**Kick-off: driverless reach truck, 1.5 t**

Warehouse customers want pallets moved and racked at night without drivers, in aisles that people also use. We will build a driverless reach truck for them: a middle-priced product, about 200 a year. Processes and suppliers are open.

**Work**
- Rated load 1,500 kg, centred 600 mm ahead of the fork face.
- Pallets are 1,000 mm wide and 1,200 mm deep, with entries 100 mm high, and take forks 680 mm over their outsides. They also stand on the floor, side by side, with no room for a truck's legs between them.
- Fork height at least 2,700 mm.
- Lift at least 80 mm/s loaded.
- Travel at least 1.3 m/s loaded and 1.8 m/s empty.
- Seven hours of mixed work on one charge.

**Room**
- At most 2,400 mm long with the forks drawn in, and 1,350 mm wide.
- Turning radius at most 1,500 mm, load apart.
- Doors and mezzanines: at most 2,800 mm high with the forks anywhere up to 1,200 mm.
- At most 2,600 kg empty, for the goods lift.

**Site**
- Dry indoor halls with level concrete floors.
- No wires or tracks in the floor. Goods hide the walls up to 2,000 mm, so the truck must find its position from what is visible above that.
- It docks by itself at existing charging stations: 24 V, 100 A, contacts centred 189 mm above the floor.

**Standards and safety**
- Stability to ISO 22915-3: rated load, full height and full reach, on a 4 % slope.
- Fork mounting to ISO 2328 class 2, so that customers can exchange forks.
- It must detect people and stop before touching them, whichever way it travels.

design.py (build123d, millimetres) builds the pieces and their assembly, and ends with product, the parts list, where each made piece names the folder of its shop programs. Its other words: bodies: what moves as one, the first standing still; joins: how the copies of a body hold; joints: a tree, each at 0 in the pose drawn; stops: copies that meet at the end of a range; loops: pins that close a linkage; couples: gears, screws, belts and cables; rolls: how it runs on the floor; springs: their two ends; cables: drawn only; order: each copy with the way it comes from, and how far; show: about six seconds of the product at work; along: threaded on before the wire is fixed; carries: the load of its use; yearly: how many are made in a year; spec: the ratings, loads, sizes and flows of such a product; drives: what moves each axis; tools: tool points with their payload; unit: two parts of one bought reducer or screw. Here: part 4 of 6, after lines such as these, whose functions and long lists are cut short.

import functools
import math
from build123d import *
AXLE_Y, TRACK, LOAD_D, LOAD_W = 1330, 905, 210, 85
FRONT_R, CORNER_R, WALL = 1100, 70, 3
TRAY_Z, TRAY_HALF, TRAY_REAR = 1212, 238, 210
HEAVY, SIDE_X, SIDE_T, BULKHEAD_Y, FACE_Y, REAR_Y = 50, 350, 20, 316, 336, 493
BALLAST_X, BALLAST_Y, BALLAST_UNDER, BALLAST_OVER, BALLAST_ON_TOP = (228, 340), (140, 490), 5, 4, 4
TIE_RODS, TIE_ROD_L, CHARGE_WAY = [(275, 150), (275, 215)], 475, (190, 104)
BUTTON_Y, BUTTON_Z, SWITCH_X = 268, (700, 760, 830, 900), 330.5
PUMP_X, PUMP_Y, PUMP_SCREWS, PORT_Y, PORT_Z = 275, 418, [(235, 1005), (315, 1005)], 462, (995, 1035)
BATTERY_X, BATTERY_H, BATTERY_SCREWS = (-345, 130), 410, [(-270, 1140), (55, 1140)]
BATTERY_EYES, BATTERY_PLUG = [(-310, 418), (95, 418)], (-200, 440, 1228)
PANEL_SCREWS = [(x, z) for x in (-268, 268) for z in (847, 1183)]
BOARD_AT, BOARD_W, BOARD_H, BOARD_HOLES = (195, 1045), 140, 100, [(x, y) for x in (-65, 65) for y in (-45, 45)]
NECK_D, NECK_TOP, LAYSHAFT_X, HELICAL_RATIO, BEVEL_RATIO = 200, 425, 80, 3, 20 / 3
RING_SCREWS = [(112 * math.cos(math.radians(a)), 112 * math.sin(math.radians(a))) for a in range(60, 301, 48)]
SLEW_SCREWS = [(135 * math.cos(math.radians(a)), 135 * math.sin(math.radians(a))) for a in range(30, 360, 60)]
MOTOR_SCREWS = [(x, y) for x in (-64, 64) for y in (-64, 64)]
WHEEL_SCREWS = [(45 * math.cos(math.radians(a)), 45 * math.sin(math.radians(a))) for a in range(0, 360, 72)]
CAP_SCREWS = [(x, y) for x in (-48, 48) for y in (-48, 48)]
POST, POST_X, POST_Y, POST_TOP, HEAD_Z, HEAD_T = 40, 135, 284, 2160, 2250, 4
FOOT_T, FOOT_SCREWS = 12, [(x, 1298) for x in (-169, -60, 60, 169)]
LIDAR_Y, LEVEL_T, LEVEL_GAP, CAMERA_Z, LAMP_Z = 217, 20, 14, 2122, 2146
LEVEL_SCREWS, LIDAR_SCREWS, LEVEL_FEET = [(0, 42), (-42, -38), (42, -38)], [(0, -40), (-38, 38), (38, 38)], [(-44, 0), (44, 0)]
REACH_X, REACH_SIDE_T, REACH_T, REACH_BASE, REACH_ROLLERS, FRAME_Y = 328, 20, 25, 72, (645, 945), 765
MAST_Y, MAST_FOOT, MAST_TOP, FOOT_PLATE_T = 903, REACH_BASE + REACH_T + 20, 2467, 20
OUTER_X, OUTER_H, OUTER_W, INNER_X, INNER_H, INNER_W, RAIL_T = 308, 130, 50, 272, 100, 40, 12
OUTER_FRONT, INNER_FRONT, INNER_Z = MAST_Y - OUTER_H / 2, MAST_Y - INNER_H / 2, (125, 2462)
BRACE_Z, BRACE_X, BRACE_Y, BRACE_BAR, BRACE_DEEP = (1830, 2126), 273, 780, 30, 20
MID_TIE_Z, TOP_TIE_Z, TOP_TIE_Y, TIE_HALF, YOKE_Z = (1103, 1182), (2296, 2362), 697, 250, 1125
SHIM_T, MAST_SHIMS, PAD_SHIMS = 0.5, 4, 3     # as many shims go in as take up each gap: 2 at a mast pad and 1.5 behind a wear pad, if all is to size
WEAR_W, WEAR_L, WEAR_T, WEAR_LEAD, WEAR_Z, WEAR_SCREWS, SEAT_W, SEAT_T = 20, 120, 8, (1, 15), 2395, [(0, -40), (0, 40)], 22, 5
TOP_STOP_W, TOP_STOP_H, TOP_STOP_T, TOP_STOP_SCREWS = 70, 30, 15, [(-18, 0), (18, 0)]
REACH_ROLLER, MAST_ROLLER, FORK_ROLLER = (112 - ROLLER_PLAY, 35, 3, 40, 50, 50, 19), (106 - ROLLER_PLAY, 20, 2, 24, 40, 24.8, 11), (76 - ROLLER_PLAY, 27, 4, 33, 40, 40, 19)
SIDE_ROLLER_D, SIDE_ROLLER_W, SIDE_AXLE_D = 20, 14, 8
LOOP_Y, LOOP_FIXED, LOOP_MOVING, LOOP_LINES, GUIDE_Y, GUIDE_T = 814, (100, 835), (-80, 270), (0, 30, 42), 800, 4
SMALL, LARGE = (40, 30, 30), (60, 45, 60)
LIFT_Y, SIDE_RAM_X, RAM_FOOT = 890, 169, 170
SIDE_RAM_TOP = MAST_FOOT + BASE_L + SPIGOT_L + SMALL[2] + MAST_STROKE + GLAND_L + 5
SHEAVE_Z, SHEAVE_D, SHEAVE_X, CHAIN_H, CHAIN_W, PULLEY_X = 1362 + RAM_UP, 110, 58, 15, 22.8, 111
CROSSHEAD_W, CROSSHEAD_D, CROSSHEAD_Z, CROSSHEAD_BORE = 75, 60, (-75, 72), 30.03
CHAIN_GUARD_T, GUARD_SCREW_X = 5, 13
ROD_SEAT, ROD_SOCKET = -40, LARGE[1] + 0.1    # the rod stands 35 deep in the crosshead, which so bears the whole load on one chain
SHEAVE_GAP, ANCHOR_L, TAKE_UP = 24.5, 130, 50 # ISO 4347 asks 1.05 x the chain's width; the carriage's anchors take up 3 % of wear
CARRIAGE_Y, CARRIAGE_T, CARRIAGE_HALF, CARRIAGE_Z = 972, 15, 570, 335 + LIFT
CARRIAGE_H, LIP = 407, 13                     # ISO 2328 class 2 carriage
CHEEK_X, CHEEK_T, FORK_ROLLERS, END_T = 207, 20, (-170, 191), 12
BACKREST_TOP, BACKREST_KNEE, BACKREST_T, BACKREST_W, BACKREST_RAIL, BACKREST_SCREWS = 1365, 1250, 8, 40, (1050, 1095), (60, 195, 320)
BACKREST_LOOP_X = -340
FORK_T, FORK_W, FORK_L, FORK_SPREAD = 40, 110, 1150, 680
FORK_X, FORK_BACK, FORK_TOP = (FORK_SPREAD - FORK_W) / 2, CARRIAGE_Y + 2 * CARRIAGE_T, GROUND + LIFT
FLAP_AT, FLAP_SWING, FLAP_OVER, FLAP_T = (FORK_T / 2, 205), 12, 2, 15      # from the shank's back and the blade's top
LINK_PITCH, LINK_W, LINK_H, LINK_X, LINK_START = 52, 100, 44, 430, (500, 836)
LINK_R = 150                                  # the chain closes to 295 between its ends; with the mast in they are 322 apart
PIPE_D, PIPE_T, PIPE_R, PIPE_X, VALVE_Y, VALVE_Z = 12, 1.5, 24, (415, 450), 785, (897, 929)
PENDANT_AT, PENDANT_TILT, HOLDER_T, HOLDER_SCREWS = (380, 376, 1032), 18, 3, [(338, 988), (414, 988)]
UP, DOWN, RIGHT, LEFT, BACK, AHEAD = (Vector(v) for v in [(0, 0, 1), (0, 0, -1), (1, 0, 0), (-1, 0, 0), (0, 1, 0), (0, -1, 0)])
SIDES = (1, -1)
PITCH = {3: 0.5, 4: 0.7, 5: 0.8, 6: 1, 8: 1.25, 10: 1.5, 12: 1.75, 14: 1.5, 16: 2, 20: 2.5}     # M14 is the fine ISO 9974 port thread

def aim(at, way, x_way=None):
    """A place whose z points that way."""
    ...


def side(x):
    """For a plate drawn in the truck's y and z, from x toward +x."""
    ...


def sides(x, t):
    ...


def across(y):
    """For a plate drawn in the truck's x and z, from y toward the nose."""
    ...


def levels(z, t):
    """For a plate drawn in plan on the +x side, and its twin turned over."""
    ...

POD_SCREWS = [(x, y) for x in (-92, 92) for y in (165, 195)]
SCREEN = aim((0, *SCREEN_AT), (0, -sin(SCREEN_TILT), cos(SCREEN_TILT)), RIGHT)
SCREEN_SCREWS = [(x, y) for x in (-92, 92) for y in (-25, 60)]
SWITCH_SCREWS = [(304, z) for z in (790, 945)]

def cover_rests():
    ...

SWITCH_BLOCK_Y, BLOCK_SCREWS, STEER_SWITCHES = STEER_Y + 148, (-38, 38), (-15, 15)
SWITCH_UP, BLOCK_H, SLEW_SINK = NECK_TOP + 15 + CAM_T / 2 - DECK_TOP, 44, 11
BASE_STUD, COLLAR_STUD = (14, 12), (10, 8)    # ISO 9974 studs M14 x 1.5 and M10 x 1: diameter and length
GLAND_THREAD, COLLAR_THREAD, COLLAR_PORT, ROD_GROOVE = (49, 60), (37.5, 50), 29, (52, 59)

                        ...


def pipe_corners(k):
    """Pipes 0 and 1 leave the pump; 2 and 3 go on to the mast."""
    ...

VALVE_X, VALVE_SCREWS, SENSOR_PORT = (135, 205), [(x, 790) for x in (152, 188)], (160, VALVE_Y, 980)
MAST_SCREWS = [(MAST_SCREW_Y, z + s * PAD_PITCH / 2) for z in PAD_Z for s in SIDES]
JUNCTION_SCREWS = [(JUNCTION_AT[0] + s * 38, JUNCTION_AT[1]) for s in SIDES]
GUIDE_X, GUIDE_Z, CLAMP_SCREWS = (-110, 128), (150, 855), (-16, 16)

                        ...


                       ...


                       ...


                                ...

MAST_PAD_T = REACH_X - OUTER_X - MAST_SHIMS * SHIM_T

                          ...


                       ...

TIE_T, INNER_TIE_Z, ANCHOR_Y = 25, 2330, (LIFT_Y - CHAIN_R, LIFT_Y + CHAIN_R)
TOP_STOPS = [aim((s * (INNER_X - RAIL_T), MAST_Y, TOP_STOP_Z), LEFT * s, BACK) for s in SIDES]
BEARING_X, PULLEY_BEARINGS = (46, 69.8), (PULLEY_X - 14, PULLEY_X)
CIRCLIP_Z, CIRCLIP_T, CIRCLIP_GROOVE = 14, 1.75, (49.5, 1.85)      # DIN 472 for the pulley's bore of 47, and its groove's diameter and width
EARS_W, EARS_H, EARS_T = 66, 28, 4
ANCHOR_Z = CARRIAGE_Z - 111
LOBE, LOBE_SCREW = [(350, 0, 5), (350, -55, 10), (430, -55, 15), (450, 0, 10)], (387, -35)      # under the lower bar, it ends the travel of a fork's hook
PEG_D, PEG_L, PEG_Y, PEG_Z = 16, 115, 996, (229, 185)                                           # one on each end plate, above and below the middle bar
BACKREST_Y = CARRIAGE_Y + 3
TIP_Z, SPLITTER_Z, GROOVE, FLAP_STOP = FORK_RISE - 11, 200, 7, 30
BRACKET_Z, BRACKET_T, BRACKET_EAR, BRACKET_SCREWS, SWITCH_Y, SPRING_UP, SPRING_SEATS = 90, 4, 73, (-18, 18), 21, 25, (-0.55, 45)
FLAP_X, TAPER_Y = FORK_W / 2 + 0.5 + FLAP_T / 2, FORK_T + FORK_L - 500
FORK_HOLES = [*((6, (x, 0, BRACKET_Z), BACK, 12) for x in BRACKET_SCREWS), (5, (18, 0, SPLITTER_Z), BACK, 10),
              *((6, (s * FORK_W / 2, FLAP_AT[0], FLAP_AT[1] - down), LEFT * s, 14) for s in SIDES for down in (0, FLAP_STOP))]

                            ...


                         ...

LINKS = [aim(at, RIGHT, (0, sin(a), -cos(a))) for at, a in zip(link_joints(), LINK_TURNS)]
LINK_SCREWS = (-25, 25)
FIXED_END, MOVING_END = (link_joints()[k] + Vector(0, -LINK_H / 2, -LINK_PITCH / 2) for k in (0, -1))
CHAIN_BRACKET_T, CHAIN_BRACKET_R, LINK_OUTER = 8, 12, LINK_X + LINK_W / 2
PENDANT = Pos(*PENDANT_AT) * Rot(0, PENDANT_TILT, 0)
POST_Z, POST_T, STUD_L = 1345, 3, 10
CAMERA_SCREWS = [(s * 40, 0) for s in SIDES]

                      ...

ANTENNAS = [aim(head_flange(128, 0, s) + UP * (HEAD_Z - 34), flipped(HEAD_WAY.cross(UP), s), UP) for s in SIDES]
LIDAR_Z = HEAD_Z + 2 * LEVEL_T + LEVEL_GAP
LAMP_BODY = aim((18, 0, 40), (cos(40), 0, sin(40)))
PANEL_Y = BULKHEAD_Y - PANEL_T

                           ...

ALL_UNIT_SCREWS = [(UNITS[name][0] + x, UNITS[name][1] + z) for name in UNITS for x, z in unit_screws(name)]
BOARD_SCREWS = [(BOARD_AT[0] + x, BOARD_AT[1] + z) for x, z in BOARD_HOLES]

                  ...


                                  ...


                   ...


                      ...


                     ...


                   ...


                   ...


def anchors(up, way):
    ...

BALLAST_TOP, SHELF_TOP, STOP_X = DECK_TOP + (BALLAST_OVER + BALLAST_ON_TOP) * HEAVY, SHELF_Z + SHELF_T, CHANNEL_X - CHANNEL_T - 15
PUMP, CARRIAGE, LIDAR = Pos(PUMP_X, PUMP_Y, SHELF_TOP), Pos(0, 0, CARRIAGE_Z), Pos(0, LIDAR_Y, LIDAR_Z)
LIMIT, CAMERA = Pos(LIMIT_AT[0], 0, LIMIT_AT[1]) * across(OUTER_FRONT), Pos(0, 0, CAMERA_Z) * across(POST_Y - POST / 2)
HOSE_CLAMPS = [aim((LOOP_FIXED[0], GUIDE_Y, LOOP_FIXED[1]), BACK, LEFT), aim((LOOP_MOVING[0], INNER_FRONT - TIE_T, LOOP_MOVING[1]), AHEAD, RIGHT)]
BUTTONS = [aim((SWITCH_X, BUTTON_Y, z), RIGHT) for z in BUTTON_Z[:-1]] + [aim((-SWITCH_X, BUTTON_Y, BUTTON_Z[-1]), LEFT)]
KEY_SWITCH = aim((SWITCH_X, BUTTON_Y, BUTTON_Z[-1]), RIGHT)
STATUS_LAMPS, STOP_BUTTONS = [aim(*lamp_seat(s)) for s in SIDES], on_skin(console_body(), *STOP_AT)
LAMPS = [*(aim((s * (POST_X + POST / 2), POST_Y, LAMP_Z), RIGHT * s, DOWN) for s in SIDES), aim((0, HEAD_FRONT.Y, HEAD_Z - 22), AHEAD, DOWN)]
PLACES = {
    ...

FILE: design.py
    "Junction screw": facing(JUNCTION_SCREWS, FRAME_Y + 4, BACK),
    "Loop guide": [across(GUIDE_Y)],
    "Hose clamp": HOSE_CLAMPS,
    "Hose clamp screw": [at * Pos(x, 0, 18) for at in HOSE_CLAMPS for x in CLAMP_SCREWS],
    "Mast pressure pipe": [Pos(pipe_corners(2)[0])],
    "Mast return pipe": [Pos(pipe_corners(3)[0])],
    "Mast foot": [Pos(0, 0, MAST_FOOT - FOOT_PLATE_T)],
    "Outer rail": [aim((s * OUTER_X, MAST_Y, MAST_FOOT), UP, BACK * s) for s in SIDES],
    "Mast pad": on_mast_pads(0, MAST_PAD_T),
    "Mast shim": [at for k in range(MAST_SHIMS) for at in on_mast_pads(MAST_PAD_T + k * SHIM_T, SHIM_T)],
    "Pad seat": on_pad_seats(0),

    "Pad shim": [at for k in range(PAD_SHIMS) for at in on_pad_seats(SEAT_T + k * SHIM_T)],
    "Wear pad": on_pad_seats(SEAT_T + PAD_SHIMS * SHIM_T),
    "Wear pad screw": [at * aim((x, y, 0), DOWN) for at in on_pad_seats(0) for x, y in WEAR_SCREWS],
    "Tie block": [Pos(0, (OUTER_FRONT + GUIDE_Y) / 2, MID_TIE_Z[0]) * at for at in sides(BRACE_X - 8, 20)],
    "Middle tie": [Pos(0, 0, MID_TIE_Z[0]) * across(GUIDE_Y)],
    "Brace side": [Pos(0, (OUTER_FRONT + BRACE_Y) / 2, BRACE_Z[0]) * at for at in sides(BRACE_X, 12)],
    "Brace bar": [aim((0, BRACE_Y + BRACE_DEEP / 2, z), RIGHT, BACK) for z in (BRACE_Z[0] + BRACE_BAR / 2, BRACE_Z[1] - BRACE_BAR / 2)],
    "X brace": [Pos(0, 0, sum(BRACE_Z) / 2) * across(BRACE_Y + 15)],
    "Lifting lug": sides(OUTER_X, RAIL_T),
    "Top tie": [Pos(0, 0, TOP_TIE_Z[0]) * across(TOP_TIE_Y + 20)],
    "Limit pad": [LIMIT],
    "Limit switch": [LIMIT * Pos(0, 0, 8)],
    "Limit screw": [LIMIT * Pos(0, s * 16, 48) for s in SIDES],
    "Mast washer": [aim((s * (REACH_X + REACH_SIDE_T), y, z), RIGHT * s) for s in SIDES for y, z in MAST_SCREWS],
    "Mast bolt": [aim((s * (REACH_X + REACH_SIDE_T + 3), y, z), RIGHT * s) for s in SIDES for y, z in MAST_SCREWS],
    "Ram foot screw": [aim((s * SIDE_RAM_X, LIFT_Y, MAST_FOOT - FOOT_PLATE_T), DOWN) for s in SIDES],
    "Reach roller outer": reach_stubs(REACH_ROLLER[2]),
    "Reach side roller": side_rollers(reach_stubs(), REACH_ROLLER),
    # inner mast and crosshead
    "Inner rail": [aim((s * INNER_X, MAST_Y, INNER_Z[0]), UP, BACK * s) for s in SIDES],
    "Low tie": [across(INNER_FRONT)],
    "Carriage stop": TOP_STOPS,
    "Carriage stop screw": [at * Pos(x, y, TOP_STOP_T) for at in TOP_STOPS for x, y in TOP_STOP_SCREWS],
    "Inner top tie": [Pos(0, 0, INNER_TIE_Z)],
    "Switch vane": [side(-TIE_HALF)],
    "Ram seat": [Pos(0, 0, RAM_FOOT - TIE_T)],
    "Yoke": [Pos(0, 0, YOKE_Z)],
    "Ram bracket": levels(SIDE_RAM_TOP, 30),
    "Ram web": [across(INNER_FRONT), aim((0, INNER_FRONT - 20, 0), BACK, LEFT)],
    "Mast roller inner": mast_stubs(MAST_ROLLER[2]),
    "Mast roller pin": mast_stubs(),
    "Ram top screw": [Pos(s * SIDE_RAM_X, LIFT_Y, SIDE_RAM_TOP + 30) for s in SIDES],
    "Ram seat screw": [aim((0, LIFT_Y, RAM_FOOT - TIE_T), DOWN)],
    "Chain anchor": anchors(HEAVY, UP)[:2] + anchors(HEAVY + TAKE_UP, UP)[2:],
    "Anchor nut": anchors(0, DOWN),
    "Anchor lock nut": anchors(-14.8, DOWN) + anchors(HEAVY, UP)[2:],
    "Mast roller outer": mast_stubs(MAST_ROLLER[2]),
    "Mast side roller": side_rollers(mast_stubs(), MAST_ROLLER),
    "Crosshead": [Pos(0, LIFT_Y, SHEAVE_Z)],
    "Crosshead stud": [Pos(0, LIFT_Y, SHEAVE_Z + ROD_SEAT + 12)],
    "Sheave axle": on_sheaves(0)[:1],
    "Sheave spacer": on_sheaves(CROSSHEAD_W / 2),
    "Sheave bearing inner": on_sheaves(BEARING_X[0]),
    "Sheave washer": on_sheaves(BEARING_X[1])[1:],
    "Sheave bolt": on_sheaves(BEARING_X[1] + 5)[1:],
    "Pulley spacer": on_sheaves(BEARING_X[1])[:1],
    "Pulley bearing inner": [on_sheaves(x)[0] for x in PULLEY_BEARINGS],
    "Leaf chain": [aim((s * SHEAVE_X, LIFT_Y, SHEAVE_Z), RIGHT, BACK) for s in SIDES],
    "Chain guard": [Pos(0, LIFT_Y, SHEAVE_Z + CROSSHEAD_Z[1])],
    "Crosshead ears": [Pos(0, LIFT_Y, SHEAVE_Z + CROSSHEAD_Z[1] + CHAIN_GUARD_T)],
    "Chain guard screw": [Pos(s * GUARD_SCREW_X, LIFT_Y, SHEAVE_Z + CROSSHEAD_Z[1] + CHAIN_GUARD_T + EARS_T) for s in SIDES],
    "Sheave bearing outer": on_sheaves(BEARING_X[0]),
    "Sheave": on_sheaves(SHEAVE_X),
    "Pulley bearing outer": [on_sheaves(x)[0] for x in PULLEY_BEARINGS],
    "Cable pulley": on_sheaves(PULLEY_X)[:1],
    "Pulley circlip": on_sheaves(PULLEY_X + CIRCLIP_Z)[:1],
    # fork carriage
    "Carriage plate": [CARRIAGE * across(CARRIAGE_Y + CARRIAGE_T)],
    "Lower bar": [CARRIAGE * across(FORK_BACK)],
    "Upper bar": [CARRIAGE * across(FORK_BACK)],
    "Middle bar": [CARRIAGE * aim((0, FORK_BACK - CARRIAGE_T / 2, 207), RIGHT, UP)],
    "Lobe screw": [CARRIAGE * at for at in facing(both([LOBE_SCREW]), FORK_BACK - CARRIAGE_T)],
    "Carriage peg": [CARRIAGE * aim((s * CARRIAGE_HALF, PEG_Y, z), LEFT * s) for s, z in zip(SIDES, PEG_Z)],
    "End plate": [CARRIAGE * at for at in sides(CARRIAGE_HALF, END_T)],
    "Cheek": [CARRIAGE * at for at in sides(CHEEK_X, CHEEK_T)],
    "Anchor bracket": [Pos(0, 0, ANCHOR_Z)],
    "Fork roller inner": fork_stubs(FORK_ROLLER[2]),
    "Fork roller pin": fork_stubs(),
    "Backrest bow": [Pos(0, BACKREST_Y, BACKREST_TOP - BACKREST_T)],
    "Backrest rail": [Pos(0, 0, BACKREST_RAIL[0]) * across(BACKREST_Y + (BACKREST_W + BACKREST_T) / 2)],
    "Backrest loop": [Pos(BACKREST_LOOP_X, 0, BACKREST_RAIL[0]) * across(BACKREST_Y + (BACKREST_W + BACKREST_T) / 2)],
    "Backrest slat": [Pos(x, BACKREST_Y + BACKREST_W / 2, (BACKREST_TOP - BACKREST_T + BACKREST_RAIL[1]) / 2) for x in range(-430, 431, 172)],
    "Backrest washer": on_backrest(0),
    "Backrest bolt": on_backrest(2),
    "Fork": on_forks(0, 0, 0, UP),
    "Fork screw": on_forks(0, -CARRIAGE_T / 2, CARRIAGE_Z + CARRIAGE_H + 25 - FORK_TOP, UP),
    "Tip sensor": on_forks(0, FORK_T + FORK_L - 1, TIP_Z, BACK),
    "Flap switch": [aim(inboard(s, BRACKET_EAR - 1, SWITCH_Y, BRACKET_Z), RIGHT * s) for s in SIDES],
    "Flap switch nut": [aim(inboard(s, BRACKET_EAR + BRACKET_T, SWITCH_Y, BRACKET_Z), LEFT * s) for s in SIDES],
    "Splitter": on_forks(18, 0, SPLITTER_Z, AHEAD),
    "Flap spring": [aim(inboard(s, FLAP_X, SPRING_SEATS[0], BRACKET_Z + SPRING_UP), BACK) for s in SIDES],
    "Flap screw": [aim(inboard(s, FORK_W / 2, FLAP_AT[0], FLAP_AT[1] - down), LEFT * s) for s in SIDES for down in (0, FLAP_STOP)],
    "Flap bracket": [aim(inboard(s, 0, -BRACKET_T, BRACKET_Z), BACK, LEFT * s) for s in SIDES],
    "Flap bracket screw": [aim(inboard(s, x, -BRACKET_T, BRACKET_Z), AHEAD) for s in SIDES for x in BRACKET_SCREWS],
    "Fork roller outer": fork_stubs(FORK_ROLLER[2]),
    "Fork side roller": side_rollers(fork_stubs(), FORK_ROLLER),
    "Load flap": [Pos(inboard(s, FLAP_X, *FLAP_AT)) * side(-FLAP_T / 2) for s in SIDES],
    # energy chain
    "End link": [LINKS[0], LINKS[-1] * Rot(180, 0, 0)],
    "End link screw": [at for end in (FIXED_END, MOVING_END) for at in facing([(LINK_X + x, end.Z) for x in LINK_SCREWS], end.Y - CHAIN_BRACKET_T)],
    "Link": LINKS[1:-1],
    # electrics
    "Electrical panel": [across(BULKHEAD_Y)],
    "Panel screw": facing(PANEL_SCREWS, PANEL_Y),
    "Traction controller": [on_unit("traction")],
    "Pump controller": [on_unit("pump")],
    "Steering controller": [on_unit("steering")],
    "Main controller": [on_unit("main")],
    "Safety controller": [on_unit("safety")],
    "Safety relay": [on_unit("relay")],
    "Main contactor": [on_unit("main contactor")],
    "Charge contactor": [on_unit("charge contactor")],
    "Main fuse": [on_unit("fuse")],
    "Minus bar": [on_unit("minus")],
    "Steering fuse": [on_unit("steering fuse")],
    "Control fuse": [on_unit("control fuse")],
    "Charge fuse": [on_unit("charge fuse")],
    "Horn": [on_unit("horn")],
    "Converter": [on_unit("converter")],
    "Radio": [on_unit("radio")],
    "Unit screw": facing(ALL_UNIT_SCREWS, PANEL_Y - 5),
    "Board spacer": facing(BOARD_SCREWS, PANEL_Y),
    "Board": [on_panel(*BOARD_AT, 10)],
    "Board screw": facing(BOARD_SCREWS, PANEL_Y - 11.6),
    "Switch panel right": [side(SWITCH_X - 4)],
    "Switch panel left": [side(-SWITCH_X)],
    "Switch panel screw": facing(both(SWITCH_SCREWS), BULKHEAD_Y - 4),
    "Button": BUTTONS,
    "Key switch": [KEY_SWITCH],
    "Button nut": [at * Pos(0, 0, -9) for at in [*BUTTONS, KEY_SWITCH]],
    "Pendant holder": [side(SIDE_X + SIDE_T)],
    "Holder screw": [aim((SIDE_X + SIDE_T + HOLDER_T, y, z), RIGHT) for y, z in HOLDER_SCREWS],
    "Pendant": [PENDANT],
    "Keypad": [PENDANT],
    # sensor frame
    "Post foot": [across(BULKHEAD_Y)],
    "Post": [Pos(s * POST_X, POST_Y, POST_Z) for s in SIDES],
    "Cross plate": [Pos(0, 0, CAMERA_Z) * across(POST_Y - POST / 2 + 6)],
    "Head": [Pos(0, 0, HEAD_Z - HEAD_T)],
    "Post grommet": facing(both([(POST_X, POST_Z + 20)]), BULKHEAD_Y, BACK),
    "Foot screw": facing(FOOT_SCREWS, BULKHEAD_Y - FOOT_T),
    "Level base": [Pos(0, LIDAR_Y, HEAD_Z)],
    "Level base screw": [aim((x, y, HEAD_Z - HEAD_T), DOWN) for x, y in on_level(LEVEL_FEET)],
    "Level ball": [Pos(0, LIDAR_Y, HEAD_Z + LEVEL_T + LEVEL_GAP / 2)],
    "Level spring": [Pos(x, y, HEAD_Z + LEVEL_T) for x, y in on_level(LEVEL_SCREWS)],
    "Level top": [Pos(0, LIDAR_Y, LIDAR_Z - LEVEL_T)],
    "Level screw": [aim((x, y, HEAD_Z - HEAD_T), DOWN) for x, y in on_level(LEVEL_SCREWS)],
    "Lidar base": [LIDAR],
    "Lidar housing": [LIDAR],
    "Lidar window": [LIDAR],
    "Lidar cap": [LIDAR],
    "Lidar screw": [aim((x, y, LIDAR_Z - LEVEL_T), DOWN) for x, y in on_level(LIDAR_SCREWS)],
    "Camera": [CAMERA],
    "Camera dome": [CAMERA],
    "Camera screw": [CAMERA * aim((x, y, -6), DOWN) for x, y in CAMERA_SCREWS],
    "Line lamp": LAMPS,
    "Line lamp lens": [at * LAMP_BODY for at in LAMPS],
    "Antenna": ANTENNAS,
    "Stud nut": [at * aim((0, 0, -t), DOWN) for at, t in zip(LAMPS + ANTENNAS, (POST_T, POST_T, HEAD_T, HEAD_T, HEAD_T))],
    # console and cover
    "Console": [Pos()],
    "Console sleeve": on_console(0),
    "Console screw": on_console(1),
    "Status lamp": STATUS_LAMPS,
    "Stop button": STOP_BUTTONS,
    "Console nut": [at * Pos(0, 0, -9.7) for at in STATUS_LAMPS] + [at * Pos(0, 0, -8) for at in STOP_BUTTONS],
    "Lens right": [Pos()],
    "Lens left": [Pos()],
    "Screen pod": [Pos()],
    "Pod screw": [aim((x, y, TRAY_Z - WALL), DOWN) for x, y in POD_SCREWS],
    "Screen": [SCREEN],
    "Screen glass": [SCREEN],
    "Screen screw": [SCREEN * Pos(x, y, 0) for x, y in SCREEN_SCREWS],
    "Cover": [Pos()],
    "Cover rest": cover_rests(),
    "Edge trim right": [Pos()],
    "Edge trim left": [Pos()],
    "Cover sleeve": on_cover(0),
    "Cover screw": on_cover(1),
}


# ======================================================================== what the pieces are
S235, S355, RACE = "mild steel S235", "structural steel S355", "bearing steel 100Cr6"
PAINT, BLACK, TYRE, BRIGHT = "#2c2f36 paint", "#18191c paint", "#c98a3c plastic", "zinc steel"
CHARGE_UNIT, SLEWING = "charging connector 24 V 100 A with four contacts", "four-point slewing bearing 200 x 290 x 40"
LOAD_WHEEL = "load wheel 210 x 85, polyurethane cast on a dished iron hub, bearing seats 80"
GEARMOTOR = "steering motor 24 V 0.4 kW with planetary gear 80:1 and two-channel encoder"
GEARBOX, TRACTION = "vertical drive gearbox 20:1, helical and spiral bevel", "AC traction motor 24 V 2.5 kW with spring brake and two-channel encoder"
POWER_PACK, ENERGY_CHAIN = "hydraulic pump unit with DC motor 24 V 2.2 kW, 8.5 L/min at 14 MPa, with 16 MPa relief and reach valves", f"energy chain 36 x 84, pitch {LINK_PITCH}, bend radius {LINK_R}"
HANDSET, NAVIGATOR, DOME_CAMERA = "hand pendant 24 V with magnet, 150 N", "navigation lidar 360 degrees 24 V 10 W", "dome camera 24 V 5 W"
REACH_UNIT, MAST_UNIT, FORK_UNIT = (f"combined roller bearing {size[0]:g} x {size[1]} with adjustable side roller" for size in (REACH_ROLLER, MAST_ROLLER, FORK_ROLLER))
LINE_LAMP, TOUCH_SCREEN = "blue line lamp 24 V 6 W, stud M6", "touch screen 7 inch 24 V 7 W"


def made(material, finish=PAINT, threads=None):
    return {"material": material, "finish": finish, **({"threads": threads} if threads else {})}


def bought(what, finish, material, grams, *threads):
    return {"bought": what, "finish": finish, "material": material, "grams": grams, **({"threads": list(threads)} if threads else {})}


def bright(what): return {"bought": what, "finish": BRIGHT}
def numbers(v): return [round(c, 4) + 0 for c in Vector(v)]
def thread(outside, d, pitch, start, end): return {"male": outside, "d": d, "pitch": pitch or PITCH[d], "from": numbers(start), "to": numbers(end)}
def male(d, length, pitch=None): return thread(True, d, pitch, (0, 0, 0), DOWN * length)
def female(d, points, way, depth, pitch=None): return [thread(False, d, pitch, at, Vector(at) + way * depth) for at in points]
def gland_threads(size, outside): return [thread(outside, gland_thread(size), 1.5, *(UP * z for z in (GLAND_THREAD if outside else COLLAR_THREAD)))]


RING_NUT = bought("ring nut M22 x 1", "black plastic", "PA6", 3, *female(22, [(0, 0, 0)], UP, 5, 1))
FORK_THREADS = [*female(10, [(0, -CARRIAGE_T / 2, CARRIAGE_Z + CARRIAGE_H - FORK_TOP)], UP, 25), *female(12, [(0, FORK_T + FORK_L, TIP_Z)], AHEAD, 50, 1),
                *(female(d, [at], way, depth)[0] for d, at, way, depth in FORK_HOLES)]

PANEL_UNITS = ["Traction controller", "Pump controller", "Steering controller", "Main controller", "Safety controller", "Safety relay", "Main contactor", "Charge contactor", "Main fuse",
               "Minus bar", "Steering fuse", "Control fuse", "Charge fuse", "Horn", "Converter", "Radio"]
PIECES = {
    # chassis weldment
    "Floor": made(S235),
    "Rear bulkhead": made(S235),
    "Side plate right": made(S235),
    "Side plate left": made(S235),
    "Front bulkhead": made(S235),
    "Shelf": made(S235),
    "Nose panel": made(S235),
    "Corner panel": made(S235),
    "Charging pad": made(S235),
    "Bumper tab": made(S235),
    "Reach channel right": made(S355),
    "Reach channel left": made(S355),
    "Leg sole": made(S235),
    "Leg weight": made(S235),
    "Leg web": made(S235),
    "Leg nose": made(S235),
    "Leg top": made(S235),
    "Wheel cheek": made(S235),
    "Stub axle": made(S355, "steel"),
    "Fender": made(S235),
    "Leg gusset": made(S235),
    "Upper lug": made(S235),
    "Lower lug": made(S235),
    "Floor lug": made(S235),
    "Weld nut": bought("weld nut DIN 929 M16", PAINT, S235, 28, *female(16, [(0, 0, 0)], UP, 13)),
    "Floor weight": made(S235),
    "Pedestal plate": made(S235),
    "Pump ledge": made(S235),
    "Fixed bracket": made(S235),
    # fittings of the chassis
    "Counterweight plate": made(S235),
    "Top weight": made(S235),
    "Tie rod": {"bought": f"ROD M20x{TIE_ROD_L}"},
    "Tie rod washer": {"bought": "ISO7089 M20"},
    "Tie rod nut": {"bought": "ISO4032 M20"},
    "Roof": made(S235),
    "Edge guard": bought("clip-on edge protector for 3 mm sheet", "black rubber", "rubber EPDM", 4),
    "Roof screw": {"bought": "ISO7380 M6x12"},
    "Buffer": bought("rubber buffer 28 x 12 with stud M8", "black rubber", "rubber", 20, male(8, 12)),
    "Reach stop": made(S235),
    "Reach stop screw": {"bought": "ISO4762 M10x30"},
    "Bumper rail": made(S235, BLACK),
    "Bumper screw": bright("ISO4762 M5x12"),
    "Contact edge": bought("pressure-sensitive safety edge 18 x 32, 24 V, 8k2", "black rubber", "rubber EPDM", 1200),
    "Guard right": made(S235),
    "Guard left": made(S235),
    "Guard washer": bought("wide washer ISO 7093 M8", BRIGHT, S235, 6),
    "Guard screw": bright("ISO7380 M8x16"),
    "Scanner": bought("safety laser scanner 270 degrees 24 V 4 W, range 5 m, 16 switched sets of protective and warning fields", "black plastic", "PC", 400, *female(5, [(s * 14, 0, 0) for s in SIDES], DOWN, 12)),
    "Scanner screw": bright("ISO7380 M5x20"),
    "Charging plate": bought(CHARGE_UNIT, "#12875a plastic", "PA6", 450),
    "Long contact": bought(CHARGE_UNIT, "#b9a590 paint", "copper", 70),
    "Short contact": bought(CHARGE_UNIT, "#b9a590 paint", "copper", 25),
    "Charging screw": bright("ISO4762 M5x25"),
    "Duct": made(S235),
    "Duct sleeve": bought("spacer sleeve 6.4 x 10 x 23", "zinc steel", S235, 8),
    "Duct screw": bright("ISO7380 M6x35"),
    "Home switch": bought("photoelectric switch 24 V", "grey plastic", "ABS", 40),
    "Home switch screw": bright("ISO4762 M5x35"),
    "Side grommet": bought("cable entry grommet 52 x 36", "black rubber", "rubber EPDM", 30),
    "Round grommet": bought("cable grommet 24 x 18", "black rubber", "rubber EPDM", 10),
    "Small grommet": bought("cable grommet 18 x 14", "black rubber", "rubber EPDM", 2),
    # load wheels
    "Wheel bearing inner": bought("ball bearing 6208-2RS 40 x 80 x 18", "steel", RACE, 140),
    "Wheel spacer": made(S235, "steel"),
    "Axle washer": made(S235, "zinc steel"),
    "Axle bolt": {"bought": "ISO4017 M12x25"},
    "Wheel bearing outer": bought("ball bearing 6208-2RS 40 x 80 x 18", "steel", RACE, 230),
    "Hub": bought(LOAD_WHEEL, BLACK, "cast iron", 9100, *female(6, [(x, y, LOAD_W - 3) for x, y in CAP_SCREWS], DOWN, 12)),
    "Load tyre": bought(LOAD_WHEEL, TYRE, "TPU", 1200),
    "Hub cap": made(S235, BLACK),
    "Hub cap screw": {"bought": "ISO7380 M6x12"},
    # drive and steering
    "Drive deck": made(S235, PAINT, female(20, [(x, y, 0) for x, y in both(TIE_RODS)], UP, HEAVY)),
    "Slewing outer ring": bought(SLEWING, "steel", RACE, 5200, *female(10, [(x, y, 40) for x, y in SLEW_SCREWS], DOWN, 26)),
    "Slewing screw": {"bought": "ISO4762 M10x60"},
    "Steering gearmotor": bought(GEARMOTOR, "black paint", "aluminium A380", 5200),
    "Gearmotor screw": {"bought": "ISO4762 M8x25"},
    "Switch block": made(S235, "zinc steel", female(12, [(x, SWITCH_UP, 0) for x in STEER_SWITCHES], UP, 20, 1)),
    "Switch block screw": {"bought": "ISO4762 M6x55"},
    "Steering switch": bought("inductive proximity switch M12, range 4, 24 V", "nickel", "brass C360", 30, male(12, 68, 1)),
    "Switch nut": bought("lock nut M12 x 1", "nickel", "brass C360", 4, *female(12, [(0, 0, 0)], UP, 4, 1)),
    "Steering shaft": bought(GEARMOTOR, "steel", "alloy steel 42CrMo4", 700, *female(8, [(0, 0, 0.5)], UP, 19.5)),
    "Pinion key": bought("parallel key DIN 6885 6 x 6 x 20", "steel", "steel C45", 6),
    "Pinion": made("steel C45", "steel"),
    "End washer": made(S235, "zinc steel"),
    "End screw": {"bought": "ISO4762 M8x20"},
    "Slewing inner ring": bought(SLEWING, "steel", RACE, 4900, *female(8, [(x, y, 0) for x, y in RING_SCREWS], UP, 22)),
    "Ring gear": made("steel C45", "steel"),
    "Gearbox case": bought(GEARBOX, "black paint", "cast iron", 27000, *female(8, [(x, y, NECK_TOP) for x, y in MOTOR_SCREWS], DOWN, 18)),
    "Ring gear screw": {"bought": "ISO4762 M8x80"},
    "Traction motor": bought(TRACTION, "aluminium", "aluminium A380", 17000),
    "Brake": bought(TRACTION, "zinc steel", S235, 3500),
    "Motor encoder": bought(TRACTION, "black plastic", "PA6", 200),
    "Motor screw": {"bought": "ISO4762 M8x30"},
    "Steering cam": made(S235, "zinc steel"),
    "Cam screw": {"bought": "ISO4762 M8x40"},
    "Traction rotor": bought(TRACTION, "steel", "electrical steel M400-50A", 8000),
    "Motor key": bought("parallel key DIN 6885 6 x 6 x 28", "steel", "steel C45", 8),
    "Gearbox input": bought(GEARBOX, "steel", "case-hardening steel 16MnCr5", 900),
    "Gearbox layshaft": bought(GEARBOX, "steel", "case-hardening steel 16MnCr5", 2600),
    "Gearbox output": bought(GEARBOX, "steel", "case-hardening steel 16MnCr5", 5000, *female(12, [(x, y, 35) for x, y in WHEEL_SCREWS], UP, 20.8)),
    "Drive wheel": bought("polyurethane drive wheel 254 x 100", TYRE, "TPU", 11000),
    "Wheel bolt": {"bought": "ISO4017 M12x30"},
    # cylinders
    "Small base": made(S355, BLACK),
    "Reach barrel": made(S355, BLACK),
    "Side barrel": made(S355, BLACK),
    "Small collar": made(S355, BLACK, gland_threads(SMALL, False)),
    "Small gland": made("ductile iron", "steel", gland_threads(SMALL, True)),
    "Small gland seal": {"bought": "ORING 42x2"},
    "Small rod seal": bought("polyurethane U-cup rod seal 30 x 38 x 6.3, 40 MPa", "blue plastic", "TPU", 3),
    "Small wiper": bought("snap-in wiper ring 30 x 38 x 4 / 7", "black rubber", "rubber NBR", 2),
    "Reach piston": made("ductile iron", "steel"),
    "Reach piston seal": bought("polyurethane piston seal 40 x 32 x 6.3, double-acting, 40 MPa", "blue plastic", "TPU", 3),
    "Reach guide ring": bought("split guide ring for bore 40, strip 5.5 x 1.5", "brown plastic", "PTFE", 2) | {"flexible": True},
    "Piston face seal": {"bought": "ORING 21x2"},
    "Ram guide": made("ductile iron", "steel"),
    "Reach rod": made("hardened shaft steel", "chrome"),
    "Side rod": made("hardened shaft steel", "chrome"),
    "Piston screw": {"bought": "ISO4762 M12x35"},
    "Cylinder eye": made(S355, "zinc steel"),
    "Eye stud": {"bought": "ROD M12x30"},
    "Eye bush": bought("inner ring IR 17 x 22 x 23", "steel", RACE, 27),
    "Cylinder bolt": {"bought": "ISO4017 M16x70"},
    "Cylinder nut": {"bought": "ISO4032 M16"},
    "Hose nipple": bought("hose nipple M14 x 1.5 with sealing ring", "zinc steel", S235, 45, male(*BASE_STUD)),
    "Rod side nipple": bought("hose nipple M10 x 1 with sealing ring", "zinc steel", S235, 22, male(*COLLAR_STUD, 1)),
    "Burst valve": bought("hose nipple M14 x 1.5 with hose-burst valve and sealing ring", "zinc steel", S235, 50, male(14, 12)),
    "Bleed plug": bought("screw plug M10 x 1 with sealing ring", "zinc steel", S235, 8, male(*COLLAR_STUD, 1)),
    "Breather": bought("breather M10 x 1 with sintered filter", "brass", "brass C360", 15, male(*COLLAR_STUD, 1)),
    "Large base": made(S355, BLACK),
    "Lift barrel": made(S355, BLACK),
    "Large collar": made(S355, BLACK, gland_threads(LARGE, False)),
    "Large gland": made("ductile iron", "steel", gland_threads(LARGE, True)),
    "Large gland seal": {"bought": "ORING 62x2"},
    "Large rod seal": bought("polyurethane U-cup rod seal 45 x 53 x 6.3, 40 MPa", "blue plastic", "TPU", 4),
    "Large wiper": bought("snap-in wiper ring 45 x 53 x 4 / 7", "black rubber", "rubber NBR", 3),
    "Lift piston": made("ductile iron", "steel"),
    "Lift piston seal": bought("polyurethane piston seal 60 x 52 x 6.3, double-acting, 40 MPa", "blue plastic", "TPU", 5),
    "Lift guide ring": bought("split guide ring for bore 60, strip 9.6 x 1.5", "brown plastic", "PTFE", 6) | {"flexible": True},
    "Lift rod": made("hardened shaft steel", "chrome"),
    # oil supply and battery
    "Pump block": bought(POWER_PACK, "aluminium", "aluminium 6061-T6", 6500, *female(10, [(x - PUMP_X, 75, z - SHELF_TOP) for x, z in PUMP_SCREWS], AHEAD, 20), *female(14, [(75, PORT_Y - PUMP_Y, z - SHELF_TOP) for z in PORT_Z], LEFT, 14)),
    "Gear pump": bought(POWER_PACK, "aluminium", "aluminium 6061-T6", 1800),
    "Pump motor": bought(POWER_PACK, "black paint", S235, 14000),
    "Pump screw": {"bought": "ISO4762 M10x65"},
    "Oil tank": bought("steel oil tank 7 L with dip pipe DN16, strainer and filler breather", BLACK, S235, 4300),
    "Tank screw": {"bought": "ISO4762 M8x20"},
    "Pipe union": bought("cutting-ring union 12L, M14 x 1.5", "zinc steel", S235, 70, male(14, 10)),
    "Pressure pipe": made(S235, "zinc steel"),
    "Return pipe": made(S235, "zinc steel"),
    "Hose end": bought("swaged hose end 12L with cutting ring", "zinc steel", S235, 90),
    "Battery": bought("LiFePO4 battery 24 V 210 Ah with BMS on CAN, protection, thermistor and socket", "black paint", S235, 50000, *female(10, [(x, REAR_Y, z - SHELF_TOP) for x, z in BATTERY_SCREWS], AHEAD, 20),
                      *female(10, [(x, y, BATTERY_H) for x, y in BATTERY_EYES], DOWN, 20)),
    "Battery screw": {"bought": "ISO4762 M10x65"},
    "Battery eye": bought("lifting eye bolt DIN 580 M10", "zinc steel", S235, 110, male(10, 17)),
    "Battery plug": bought("battery plug 24 V 350 A with grip and four signal contacts", "red plastic", "PC", 350),
    "Wire encoder": bought("draw-wire encoder 24 V CANopen", "aluminium", "aluminium A380", 600),
    "Encoder screw": {"bought": "ISO4762 M5x12"},
    # reach carriage and outer mast
    "Reach base": made(S235),
    "Reach side": made(S355),
    "Reach frame": made(S235),
    "Carriage lug": made(S235),
    "Moving bracket": made(S235),
    "Pipe stand": made(S235),
    "Bracket screw": bright("ISO4762 M8x20"),
    "Pipe clamp": bought("half of a twin pipe clamp 2 x 12", "black plastic", "PP", 18),
    "Pipe clamp screw": bright("ISO4762 M6x35"),
    "Reach roller inner": bought(REACH_UNIT, "steel", RACE, 290),
    "Reach roller pin": bought(f"weld-in pin of the {REACH_UNIT}", "steel", S355, 810),
    "Valve block": bought("solenoid valve block 24 V: check, lift and proportional lowering valves", "black paint", S235, 4600, *female(8, [(x, FRAME_Y, z) for x, z in VALVE_SCREWS], BACK, 20), *female(14, [(VALVE_X[1], VALVE_Y, z) for z in VALVE_Z], LEFT, 14),
                          *female(14, [SENSOR_PORT], DOWN, 14)),

    "Valve screw": {"bought": "ISO4762 M8x35"},
    "Pressure sensor": bought("pressure transmitter 25 MPa, 24 V, 0 to 10 V, M14 x 1.5", "steel", "stainless steel 304", 90, male(*BASE_STUD)),
    "Junction box": bought("sensor and valve junction box 24 V, eight M12 sockets, 14-core trunk", "black plastic", "PA6", 250),
    "Junction screw": {"bought": "ISO4762 M5x16"},
    "Loop guide": made(S235),
    "Hose clamp": bought("three-line hose clamp 14, 6 and 6", "black plastic", "PP", 40),
    "Hose clamp screw": {"bought": "ISO4762 M5x25"},
    "Mast pressure pipe": made(S235, "zinc steel"),
    "Mast return pipe": made(S235, "zinc steel"),
    "Mast foot": made(S235),
    "Outer rail": made(S355),
    "Mast pad": made(S355),
    "Mast shim": made("steel DC01", BRIGHT),
    "Pad seat": made(S355),
    "Pad shim": made("steel DC01", BRIGHT),
    "Wear pad": made("phosphor bronze", "bronze"),
    "Wear pad screw": {"bought": "ISO10642 M5x12"},
    "Tie block": made(S235),
    "Middle tie": made(S235),
    "Brace side": made(S235),
    "Brace bar": made(S235),
    "X brace": made(S235),
    "Lifting lug": made(S235),
    "Top tie": made(S235),
    "Limit pad": made(S235),
    "Limit switch": bought("inductive proximity switch 40 x 40 x 66, range 20, 24 V", "black plastic", "PA6", 150),
    "Limit screw": bright("ISO4762 M5x45"),
    "Mast washer": {"bought": "ISO7089 M16"},
    "Mast bolt": {"bought": "ISO4017 M16x40"},
    "Ram foot screw": {"bought": "ISO4762 M12x35"},
    "Reach roller outer": bought(REACH_UNIT, "steel", RACE, 1750),
    "Reach side roller": bought(REACH_UNIT, "steel", RACE, 29),
    # inner mast and crosshead
    "Inner rail": made(S355),
    "Low tie": made(S235),
    "Carriage stop": made(S355),
    "Carriage stop screw": {"bought": "ISO4762 M10x25"},
    "Inner top tie": made(S235),
    "Switch vane": made(S235),
    "Ram seat": made(S355),
    "Yoke": made(S355),
    "Ram bracket": made(S355),
    "Ram web": made(S355),
    "Mast roller inner": bought(MAST_UNIT, "steel", RACE, 150),
    "Mast roller pin": bought(f"weld-in pin of the {MAST_UNIT}", "steel", S355, 200),
    "Ram top screw": {"bought": "ISO4762 M12x50"},
    "Ram seat screw": {"bought": "ISO4762 M12x40"},
    "Chain anchor": bought("leaf chain anchor M16 for BL544, with pin", "blackened steel", "alloy steel 42CrMo4", 340, male(16, ANCHOR_L)),
    "Anchor nut": {"bought": "ISO4032 M16"},
    "Anchor lock nut": {"bought": "ISO4035 M16"},
    "Mast roller outer": bought(MAST_UNIT, "steel", RACE, 1000),
    "Mast side roller": bought(MAST_UNIT, "steel", RACE, 29),
    "Crosshead": made(S355, BLACK),
    "Crosshead stud": {"bought": "ROD M12x30"},
    "Sheave axle": made("hardened shaft steel", "steel"),
    "Sheave spacer": made(S235, "steel"),
    "Sheave bearing inner": bought("double-row ball bearing 3206-2RS 30 x 62 x 23.8", "steel", RACE, 120),
    "Sheave washer": made(S235, "zinc steel"),
    "Sheave bolt": {"bought": "ISO4017 M12x25"},
    "Pulley spacer": made(S235, "steel"),
    "Pulley bearing inner": bought("ball bearing 6204-2RS 20 x 47 x 14", "steel", RACE, 40),
    "Leaf chain": bought("leaf chain BL544", "blackened steel", "steel C45", 600),
    "Chain guard": made(S235, BLACK),
    "Crosshead ears": made(S235, "zinc steel"),
    "Chain guard screw": {"bought": "ISO4762 M6x20"},
    "Sheave bearing outer": bought("double-row ball bearing 3206-2RS 30 x 62 x 23.8", "steel", RACE, 170),
    "Sheave": made("steel C45", "blackened steel"),
    "Pulley bearing outer": bought("ball bearing 6204-2RS 20 x 47 x 14", "steel", RACE, 65),
    "Cable pulley": made("acetal (POM)", "black plastic"),
    "Pulley circlip": bought("internal circlip DIN 472 47 x 1.75", "blackened steel", "spring steel", 7) | {"flexible": True},
    # fork carriage
    "Carriage plate": made(S355),
    "Lower bar": made(S355),
    "Upper bar": made(S355),
    "Middle bar": made(S235),
    "Lobe screw": bright("ISO4762 M10x12"),
    "Carriage peg": made(S235),
    "End plate": made(S235),
    "Cheek": made(S355),
    "Anchor bracket": made(S355),
    "Fork roller inner": bought(FORK_UNIT, "steel", RACE, 190),
    "Fork roller pin": bought(f"weld-in pin of the {FORK_UNIT}", "steel", S355, 440),
    "Backrest bow": made(S235),
    "Backrest rail": made(S235),
    "Backrest loop": made(S235),
    "Backrest slat": made(S235),
    "Backrest washer": bright("ISO7089 M10"),
    "Backrest bolt": bright("ISO4017 M10x20"),
    "Fork": bought("forged sensor fork 40 x 110 x 1150 with lead groove, drop shank and ISO 2328 class 2 hooks", PAINT, "alloy steel 42CrMo4", 61000, *FORK_THREADS),
    "Fork screw": {"bought": "ISO4762 M10x35"},
    "Tip sensor": bought("photoelectric sensor M12 24 V", "nickel", "brass C360", 30, male(12, 48, 1)),
    "Flap switch": bought("inductive proximity switch M8, range 4, 24 V", "nickel", "brass C360", 12, male(8, 30, 1)),
    "Flap switch nut": bought("lock nut M8 x 1", "nickel", "brass C360", 3, *female(8, [(0, 0, 0)], UP, 4, 1)),
    "Splitter": bought("two-way sensor junction box 24 V, stud M5", "black plastic", "PA6", 25, male(5, 7)),
    "Flap spring": made("spring steel", "steel"),
    "Flap screw": bought("shoulder screw ISO 7379 8 x 16, M6", "blackened steel", "alloy steel 42CrMo4", 14, male(6, 10)),
    "Flap bracket": made(S235, PAINT, female(8, [(BRACKET_EAR, 0, BRACKET_T + SWITCH_Y)], RIGHT, BRACKET_T, 1)),
    "Flap bracket screw": {"bought": "ISO7380 M6x12"},
    "Fork roller outer": bought(FORK_UNIT, "steel", RACE, 490),
    "Fork side roller": bought(FORK_UNIT, "steel", RACE, 29),
    "Load flap": made(S235),
    # energy chain
    "End link": bought("end link with steel inserts for " + ENERGY_CHAIN, "black plastic", "PA6-GF30", 80, *female(6, [(LINK_PITCH / 2, -LINK_H / 2, z) for z in LINK_SCREWS], BACK, 8)),
    "End link screw": bright("ISO4762 M6x16"),
    "Link": bought(ENERGY_CHAIN, "black plastic", "PA6-GF30", 70),
    # electrics
    "Electrical panel": made("aluminium 6061-T6", "aluminium"),
    "Panel screw": {"bought": "ISO4762 M6x16"},
    "Traction controller": bought("AC traction controller 24 V 250 A", "black plastic", "aluminium A380", 1700),
    "Pump controller": bought("pump controller 24 V 300 A", "black plastic", "aluminium A380", 1400),
    "Steering controller": bought("steering controller 24 V 50 A", "black plastic", "aluminium A380", 600),
    "Main controller": bought("navigation controller 24 V 25 W with isolated CAN", "aluminium", "aluminium A380", 1300),
    "Safety controller": bought("safety controller 24 V 4 W with speed monitor, 8k2 edge input and field-set outputs", "yellow plastic", "PC", 350),
    "Safety relay": bought("safety relay 24 V, two channels, four force-guided contacts 6 A", "yellow plastic", "PA6", 300),
    "Main contactor": bought("contactor 24 V 400 A with mirror contact", "black plastic", "PA6", 1100),
    "Charge contactor": bought("contactor 24 V 125 A with mirror contact", "black plastic", "PA6", 500),
    "Main fuse": bought("fuse 300 A in holder", "black plastic", "PA6", 150),
    "Minus bar": bought("copper bus bar 24 V 600 A on an insulating base, six studs M10", "black plastic", "PA6", 750),
    "Steering fuse": bought("fuse 50 A in holder", "black plastic", "PA6", 70),
    "Control fuse": bought("fuse 15 A in holder", "black plastic", "PA6", 70),
    "Charge fuse": bought("fuse 125 A in holder", "black plastic", "PA6", 70),
    "Horn": bought("warning sounder 24 V 3 W", "black plastic", "ABS", 90),
    "Converter": bought("isolated DC converter 24 V to 24 V 8 A", "aluminium", "aluminium A380", 350),
    "Radio": bought("Wi-Fi client 24 V 5 W", "grey plastic", "ABS", 250),
    "Unit screw": {"bought": "ISO4762 M5x10"},
    "Board spacer": bought("hexagon spacer M3 x 10", "brass", "brass C360", 2, male(3, 5), *female(3, [(0, 0, 10)], DOWN, 7)),
    "Board": made("FR4", "green plastic"),
    "Board screw": {"bought": "ISO4762 M3x6"},
    "Switch panel right": made(S235),
    "Switch panel left": made(S235),
    "Switch panel screw": {"bought": "ISO4762 M6x16"},
    "Button": bought("push button 22 mm 24 V", "black plastic", "PA6", 35, male(22, 20, 1)),
    "Key switch": bought("key switch 22 mm 24 V 10 A", "black plastic", "PA6", 60, male(22, 20, 1)),
    "Button nut": RING_NUT,
    "Pendant holder": made(S235, BLACK),
    "Holder screw": {"bought": "ISO7380 M6x12"},
    "Pendant": bought(HANDSET, "#e8811c plastic", "ABS", 600),
    "Keypad": bought(HANDSET, "black plastic", "ABS", 150),
    # sensor frame
    "Post foot": made(S235),
    "Post": made(S235),
    "Cross plate": made(S235),
    "Head": made(S235),
    "Post grommet": bought("cable grommet 22 x 18", "black rubber", "rubber EPDM", 3),
    "Foot screw": bright("ISO4762 M12x30"),
    "Level base": made("aluminium 6061-T6", "aluminium"),
    "Level base screw": bright("ISO4762 M6x16"),
    "Level ball": {"bought": "BALL 18"},
    "Level spring": made("spring steel", "steel"),
    "Level top": made("aluminium 6061-T6", "aluminium"),
    "Level screw": bright("ISO4762 M6x50"),
    "Lidar base": bought(NAVIGATOR, "#1d8f86 plastic", "aluminium A380", 300, *female(5, [(x, y, 0) for x, y in LIDAR_SCREWS], UP, 12)),
    "Lidar housing": bought(NAVIGATOR, "black plastic", "aluminium A380", 300),
    "Lidar window": bought(NAVIGATOR, "#a5281c plastic", "acrylic", 150),
    "Lidar cap": bought(NAVIGATOR, "black plastic", "ABS", 50),
    "Lidar screw": {"bought": "ISO4762 M5x30"},
    "Camera": bought(DOME_CAMERA, "white plastic", "ABS", 400, *female(5, [(x, y, 0) for x, y in CAMERA_SCREWS], UP, 12)),
    "Camera dome": bought(DOME_CAMERA, "#14161c plastic", "PC", 60),
    "Camera screw": {"bought": "ISO4762 M5x16"},
    "Line lamp": bought(LINE_LAMP, "black paint", "aluminium A380", 220, male(6, STUD_L)),
    "Line lamp lens": bought(LINE_LAMP, "#2050ff plastic", "PC", 15),
    "Antenna": bought("Wi-Fi antenna 2.4 and 5 GHz, stud M6", "black plastic", "ABS", 25, male(6, STUD_L)),
    "Stud nut": {"bought": "ISO4032 M6"},
    # console and cover
    "Console": made("ABS", "#17181b plastic"),
    "Console sleeve": bought("flanged compression sleeve M4", "blackened steel", S235, 1),
    "Console screw": {"bought": "ISO7380 M4x10"},
    "Status lamp": bought("RGB status lamp 22 mm 24 V 3 W", "#38c8ff plastic", "PC", 30, male(22, 20, 1)),
    "Stop button": bought("emergency stop button 22 mm, two break contacts 24 V", "#d2302c plastic", "PA6", 60, male(22, 20, 1)),
    "Console nut": RING_NUT,
    "Lens right": made("resin", "#38c8ff plastic"),
    "Lens left": made("resin", "#38c8ff plastic"),
    "Screen pod": made("PA12", "#17181b plastic"),
    "Pod screw": {"bought": "TAPPING 3.9x16"},
    "Screen": bought(TOUCH_SCREEN, "#3a3d44 plastic", "ABS", 550),
    "Screen glass": bought(TOUCH_SCREEN, "#5b8fe0 plastic", "glass", 50),
    "Screen screw": {"bought": "TAPPING 2.9x19"},
    "Cover": made("ABS", "#efeeea plastic"),
    "Cover rest": made("ABS", "#efeeea plastic"),
    "Edge trim right": bought("clip-on edge trim 17 x 8 for 3 mm sheet, cut to length", "black rubber", "rubber EPDM", 55),
    "Edge trim left": bought("clip-on edge trim 17 x 8 for 3 mm sheet, cut to length", "black rubber", "rubber EPDM", 55),
    "Cover sleeve": bought("flanged compression sleeve M6", "zinc steel", S235, 2),
    "Cover screw": bright("ISO7380 M6x12"),
}


def every(*names):
    """All copies of these pieces; a copy's own name stands for itself."""
    return [copy for name in names for copy in ([f"{name}-{k + 1}" for k in range(len(PLACES[name]))] if name in PLACES else [name])]


def share(k, n, *names):
    """Every n-th copy of these pieces, from the k-th."""
    return [copy for name in names for copy in every(name)[k::n]]


def place_of(copy):
    name, number = copy.rsplit("-", 1)
    return Plane(PLACES[name][int(number) - 1])


BODIES = {
    "chassis": every("Floor"),
    "pinion": every("Steering shaft", "Pinion key", "Pinion", "End washer-1", "End screw-1"),
    "ram": every("End washer-2", "End screw-2", "Piston face seal-2", "Piston screw-4", "Lift piston", "Lift piston seal", "Lift guide ring", "Lift rod", "Crosshead", "Crosshead stud",
                 "Sheave axle", "Sheave spacer", "Sheave bearing inner", "Sheave washer", "Sheave bolt", "Pulley spacer", "Pulley bearing inner", "Leaf chain", "Chain guard",
                 "Crosshead ears", "Chain guard screw"),
    "steering": every("Slewing inner ring", "Ring gear", "Gearbox case", "Ring gear screw", "Traction motor", "Brake", "Motor encoder", "Motor screw", "Steering cam", "Cam screw"),
    "traction rotor": every("Traction rotor", "Motor key", "Gearbox input"),
    "layshaft": every("Gearbox layshaft"),
    "drive wheel": every("Gearbox output", "Drive wheel", "Wheel bolt"),
    "reach": every("Small base-2", "Small base-3", "Side barrel", "Small collar-2", "Small collar-3", "Small gland-2", "Small gland-3", "Small gland seal-2",
                   "Small gland seal-3", "Small rod seal-2", "Small rod seal-3", "Small wiper-2", "Small wiper-3", "Reach piston", "Reach piston seal", "Reach guide ring", "Piston face seal-1",
                   "Reach rod", "Piston screw-1", "Cylinder eye-2", "Eye stud-2", "Eye bush-2", "Cylinder bolt-2", "Cylinder nut", "Burst valve-1", "Burst valve-2",
                   "Bleed plug", "Pipe union-3", "Pipe union-4", "Hose end-3", "Hose end-4", "Wire encoder-2", "Encoder screw-3", "Encoder screw-4", "Reach base", "Reach side",
                   "Reach frame", "Carriage lug", "Moving bracket", "Reach roller pin", "Reach roller inner", "Valve block", "Valve screw", "Mast pressure pipe", "Mast return pipe",
                   "Mast shim", "Pad seat", "Pad shim", "Wear pad", "Wear pad screw", "Pipe stand", "Pipe clamp", "Pipe clamp screw", "Bracket screw",
                   "Mast foot", "Outer rail", "Mast pad", "Tie block", "Middle tie", "Brace side", "Brace bar", "X brace", "Lifting lug", "Top tie", "Limit pad",
                   "Limit switch", "Limit screw", "Mast washer", "Mast bolt", "Ram foot screw", "End link-2", "End link screw-3", "End link screw-4",
                   "Pressure sensor", "Junction box", "Junction screw", "Loop guide", "Hose clamp-1", "Hose clamp screw-1", "Hose clamp screw-2"),
    "inner mast": every("Ram guide", "Side rod", "Piston screw-2", "Piston screw-3", "Burst valve-3", "Breather", "Large base", "Lift barrel", "Large collar", "Large gland",
                        "Large gland seal", "Large rod seal", "Large wiper", "Inner rail", "Low tie", "Inner top tie", "Switch vane", "Ram seat", "Yoke", "Ram bracket",
                        "Ram web", "Mast roller pin", "Mast roller inner", "Ram top screw", "Ram seat screw", "Chain anchor-1", "Chain anchor-2", "Anchor nut-1", "Anchor nut-2",
                        "Anchor lock nut-1", "Anchor lock nut-2", "Carriage stop", "Carriage stop screw", "Hose clamp-2", "Hose clamp screw-3", "Hose clamp screw-4"),
    "forks": every("Chain anchor-3", "Chain anchor-4", "Anchor nut-3", "Anchor nut-4", "Anchor lock nut-3", "Anchor lock nut-4", "Anchor lock nut-5", "Anchor lock nut-6", "Carriage plate", "Lower bar", "Upper bar",
                   "Middle bar", "Lobe screw", "Carriage peg", "End plate", "Cheek", "Anchor bracket", "Fork roller pin", "Fork roller inner", "Backrest bow", "Backrest rail", "Backrest loop", "Backrest slat", "Backrest washer",
                   "Backrest bolt", "Fork", "Fork screw", "Tip sensor", "Flap switch", "Flap switch nut", "Splitter", "Flap spring", "Flap screw", "Flap bracket", "Flap bracket screw"),
    "cable pulley": every("Pulley bearing outer", "Cable pulley", "Pulley circlip"),
    **{f"load wheel {k + 1}": share(k, 2, "Wheel bearing outer", "Hub", "Load tyre", "Hub cap", "Hub cap screw") for k in range(2)},
    **{f"reach roller {k + 1}": share(k, 4, "Reach roller outer") for k in range(4)},
    **{f"mast roller {k + 1}": share(k, 4, "Mast roller outer") for k in range(4)},
    **{f"sheave {k + 1}": share(k, 2, "Sheave bearing outer", "Sheave") for k in range(2)},
    **{f"fork roller {k + 1}": share(k, 4, "Fork roller outer") for k in range(4)},
    **{f"{name.lower()} side roller {k + 1}": share(k, 4, f"{name} side roller") for name in ("Reach", "Mast", "Fork") for k in range(4)},
    **{f"flap {k + 1}": share(k, 2, "Load flap") for k in range(2)},
    **{f"link {k + 1}": share(k, 19, "Link") for k in range(19)},
}


# ======================================================================== joins
def join(how, a, *others):
    """Pairs the copies off in turn; the shorter list starts again."""
    return [[every(a)[k % len(every(a))], every(b)[k % len(every(b))], how] for b in others for k in range(max(len(every(a)), len(every(b))))]


def pairs(how, a, b, numbers):
    return [[f"{a}-{j}", f"{b}-{k}", how] for j, k in numbers]


def to_sides(name, right, left): return [[f"{name}-1", f"{right}-1", "weld"], [f"{name}-2", f"{left}-1", "weld"]]


SIDE_PLATES, CHANNELS, TWO_A_SIDE = ("Side plate right", "Side plate left"), ("Reach channel right", "Reach channel left"), [(1, 1), (2, 1), (3, 2), (4, 2)]
JOINS = [
    # chassis
    *join("weld", "Rear bulkhead", "Floor", "Shelf", *SIDE_PLATES), *join("weld", "Front bulkhead", "Shelf", *SIDE_PLATES, "Upper lug"), *join("weld", "Floor", *SIDE_PLATES, "Corner panel", "Floor lug"),
    *join("weld", "Nose panel", "Corner panel", "Charging pad"), *join("weld", "Corner panel", "Bumper tab"), *join("weld", "Leg web", "Leg sole", "Leg top"), *join("weld", "Leg nose", "Leg sole", "Leg top"),
    *join("weld", "Fender", "Wheel cheek", "Leg top", "Leg sole"), *join("weld", "Leg top", "Leg gusset"), *join("weld", "Leg sole", "Leg weight"), *join("weld", "Side plate right", "Fixed bracket", "Reach channel right"), *join("weld", "Side plate left", "Reach channel left"),
    *(j for name in ("Leg sole", "Leg top", "Leg gusset", "Lower lug") for j in to_sides(name, *SIDE_PLATES)), *(j for name in ("Leg sole", "Leg top", "Wheel cheek", "Stub axle") for j in to_sides(name, *CHANNELS)),
    *pairs("weld", "Pedestal plate", "Pedestal plate", [(k, k + 2) for k in range(1, 2 * BALLAST_UNDER - 1)]), *join("weld", "Rear bulkhead", "Pedestal plate", "Drive deck", "Pump ledge"),
    *join("weld", "Floor", "Pedestal plate-1", "Pedestal plate-2"), *join("weld", "Drive deck", *SIDE_PLATES, *every("Pedestal plate")[-2:]), *join("weld", "Floor lug-1", "Weld nut"),
    *join("weld", "Floor weight", "Floor"), *join("weld", "Floor weight-1", "Rear bulkhead", "Floor weight-2"),
    *join("glue", "Bumper rail", "Contact edge"), *join("press", "Side plate right", "Side grommet", "Round grommet"), *pairs("press", "Small grommet", "Corner panel", [(1, 1), (2, 2), (3, 1), (4, 2)]),
    *join("press", "Small grommet-5", "Head"), *join("press", "Post foot", "Post grommet"),
    *join("clamp", "Roof", "Edge guard"), *join("magnet", "Pendant", "Pendant holder"),
    *join("glue", "Console", "Lens right", "Lens left"), *join("glue", "Cover", "Cover rest"), *join("clamp", "Cover", "Edge trim right", "Edge trim left"),
    *join("press", "Battery", "Battery plug"),        # its sprung contacts grip
    # wheels
    *join("press", "Hub", "Wheel bearing outer"),
    # cylinders and pipes
    *pairs("weld", "Small base", "Reach barrel", [(1, 1)]), *pairs("weld", "Small collar", "Reach barrel", [(1, 1)]),
    *pairs("weld", "Small base", "Side barrel", [(2, 1), (3, 2)]), *pairs("weld", "Small collar", "Side barrel", [(2, 1), (3, 2)]), *join("weld", "Lift barrel", "Large base", "Large collar"),
    *(j for size in ("Small", "Large") for j in join("press", f"{size} gland", f"{size} rod seal", f"{size} gland seal")),
    *([f"{pipe}-1", f"{fitting}-{k + 1}", "crimp"] for k, pipe in enumerate(("Pressure pipe", "Return pipe", "Mast pressure pipe", "Mast return pipe")) for fitting in ("Pipe union", "Hose end")),
    # reach carriage and mast
    *join("weld", "Reach side", "Reach base", "Reach frame"), *join("weld", "Reach base", "Reach frame", "Carriage lug"),
    *join("press", "Reach roller pin", "Reach roller inner"), *pairs("weld", "Reach roller pin", "Reach side", TWO_A_SIDE), *join("weld", "Reach frame", "Loop guide"),
    *join("weld", "Outer rail", "Mast foot", "Mast pad", "Pad seat", "Tie block", "Brace side", "Lifting lug"), *join("weld", "Tie block", "Middle tie"), *join("weld", "Lifting lug", "Top tie"),
    *pairs("weld", "Brace bar", "Brace side", [(1, 1), (1, 2), (2, 1), (2, 2)]), *join("weld", "X brace", "Brace side", "Brace bar"), *join("weld", "Limit pad", "Outer rail-2"),
    *join("weld", "Inner rail", "Low tie", "Inner top tie", "Yoke", "Ram bracket", "Ram web"), *join("weld", "Ram web", "Yoke", "Ram bracket"), *join("weld", "Low tie", "Ram seat"), *join("weld", "Inner top tie", "Switch vane"),
    *join("press", "Mast roller pin", "Mast roller inner"), *pairs("weld", "Mast roller pin", "Inner rail", TWO_A_SIDE),
    *join("press", "Sheave", "Sheave bearing outer"), *join("press", "Cable pulley", "Pulley bearing outer"),
    # fork carriage and sensor frame
    *join("weld", "Carriage plate", "Lower bar", "Upper bar", "Middle bar", "End plate", "Cheek"), *join("weld", "Cheek", "Anchor bracket"), *join("weld", "End plate", "Carriage peg"),
    *join("press", "Fork roller pin", "Fork roller inner"), *pairs("weld", "Fork roller pin", "Cheek", TWO_A_SIDE), *join("weld", "Backrest bow", "Backrest rail", "Backrest slat"), *join("weld", "Backrest rail", "Backrest slat", "Backrest loop"),
    *join("weld", "Post", "Post foot", "Cross plate", "Head"),
]


# ======================================================================== joints
def hinge(name, on, at, axis, **more): return {"name": name, "type": "hinge", "on": on, "moves": name, "at": numbers(at), "axis": numbers(axis), **more}
def slide(name, on, at, axis, stroke, out): return {"name": name, "type": "slide", "on": on, "moves": name, "at": numbers(at), "axis": numbers(axis), "range": [-out, stroke - out]}
def axles(name, on, places): return [hinge(f"{name} {k + 1}", on, at.position, RIGHT) for k, at in enumerate(places)]
def side_axles(name, on): return [hinge(f"{name.lower()} {k + 1}", on, (at * Pos(0, 0, SIDE_ROLLER_W / 2)).position, Plane(at).z_dir) for k, at in enumerate(PLACES[name])]


def end_stops(joint, stroke, out, piston, base, gland):
    return [{"joint": joint, "at": -out, "between": [piston, base]}, {"joint": joint, "at": stroke - out, "between": [piston, gland]}]


FREE_LINKS = len(PLACES["Link"])
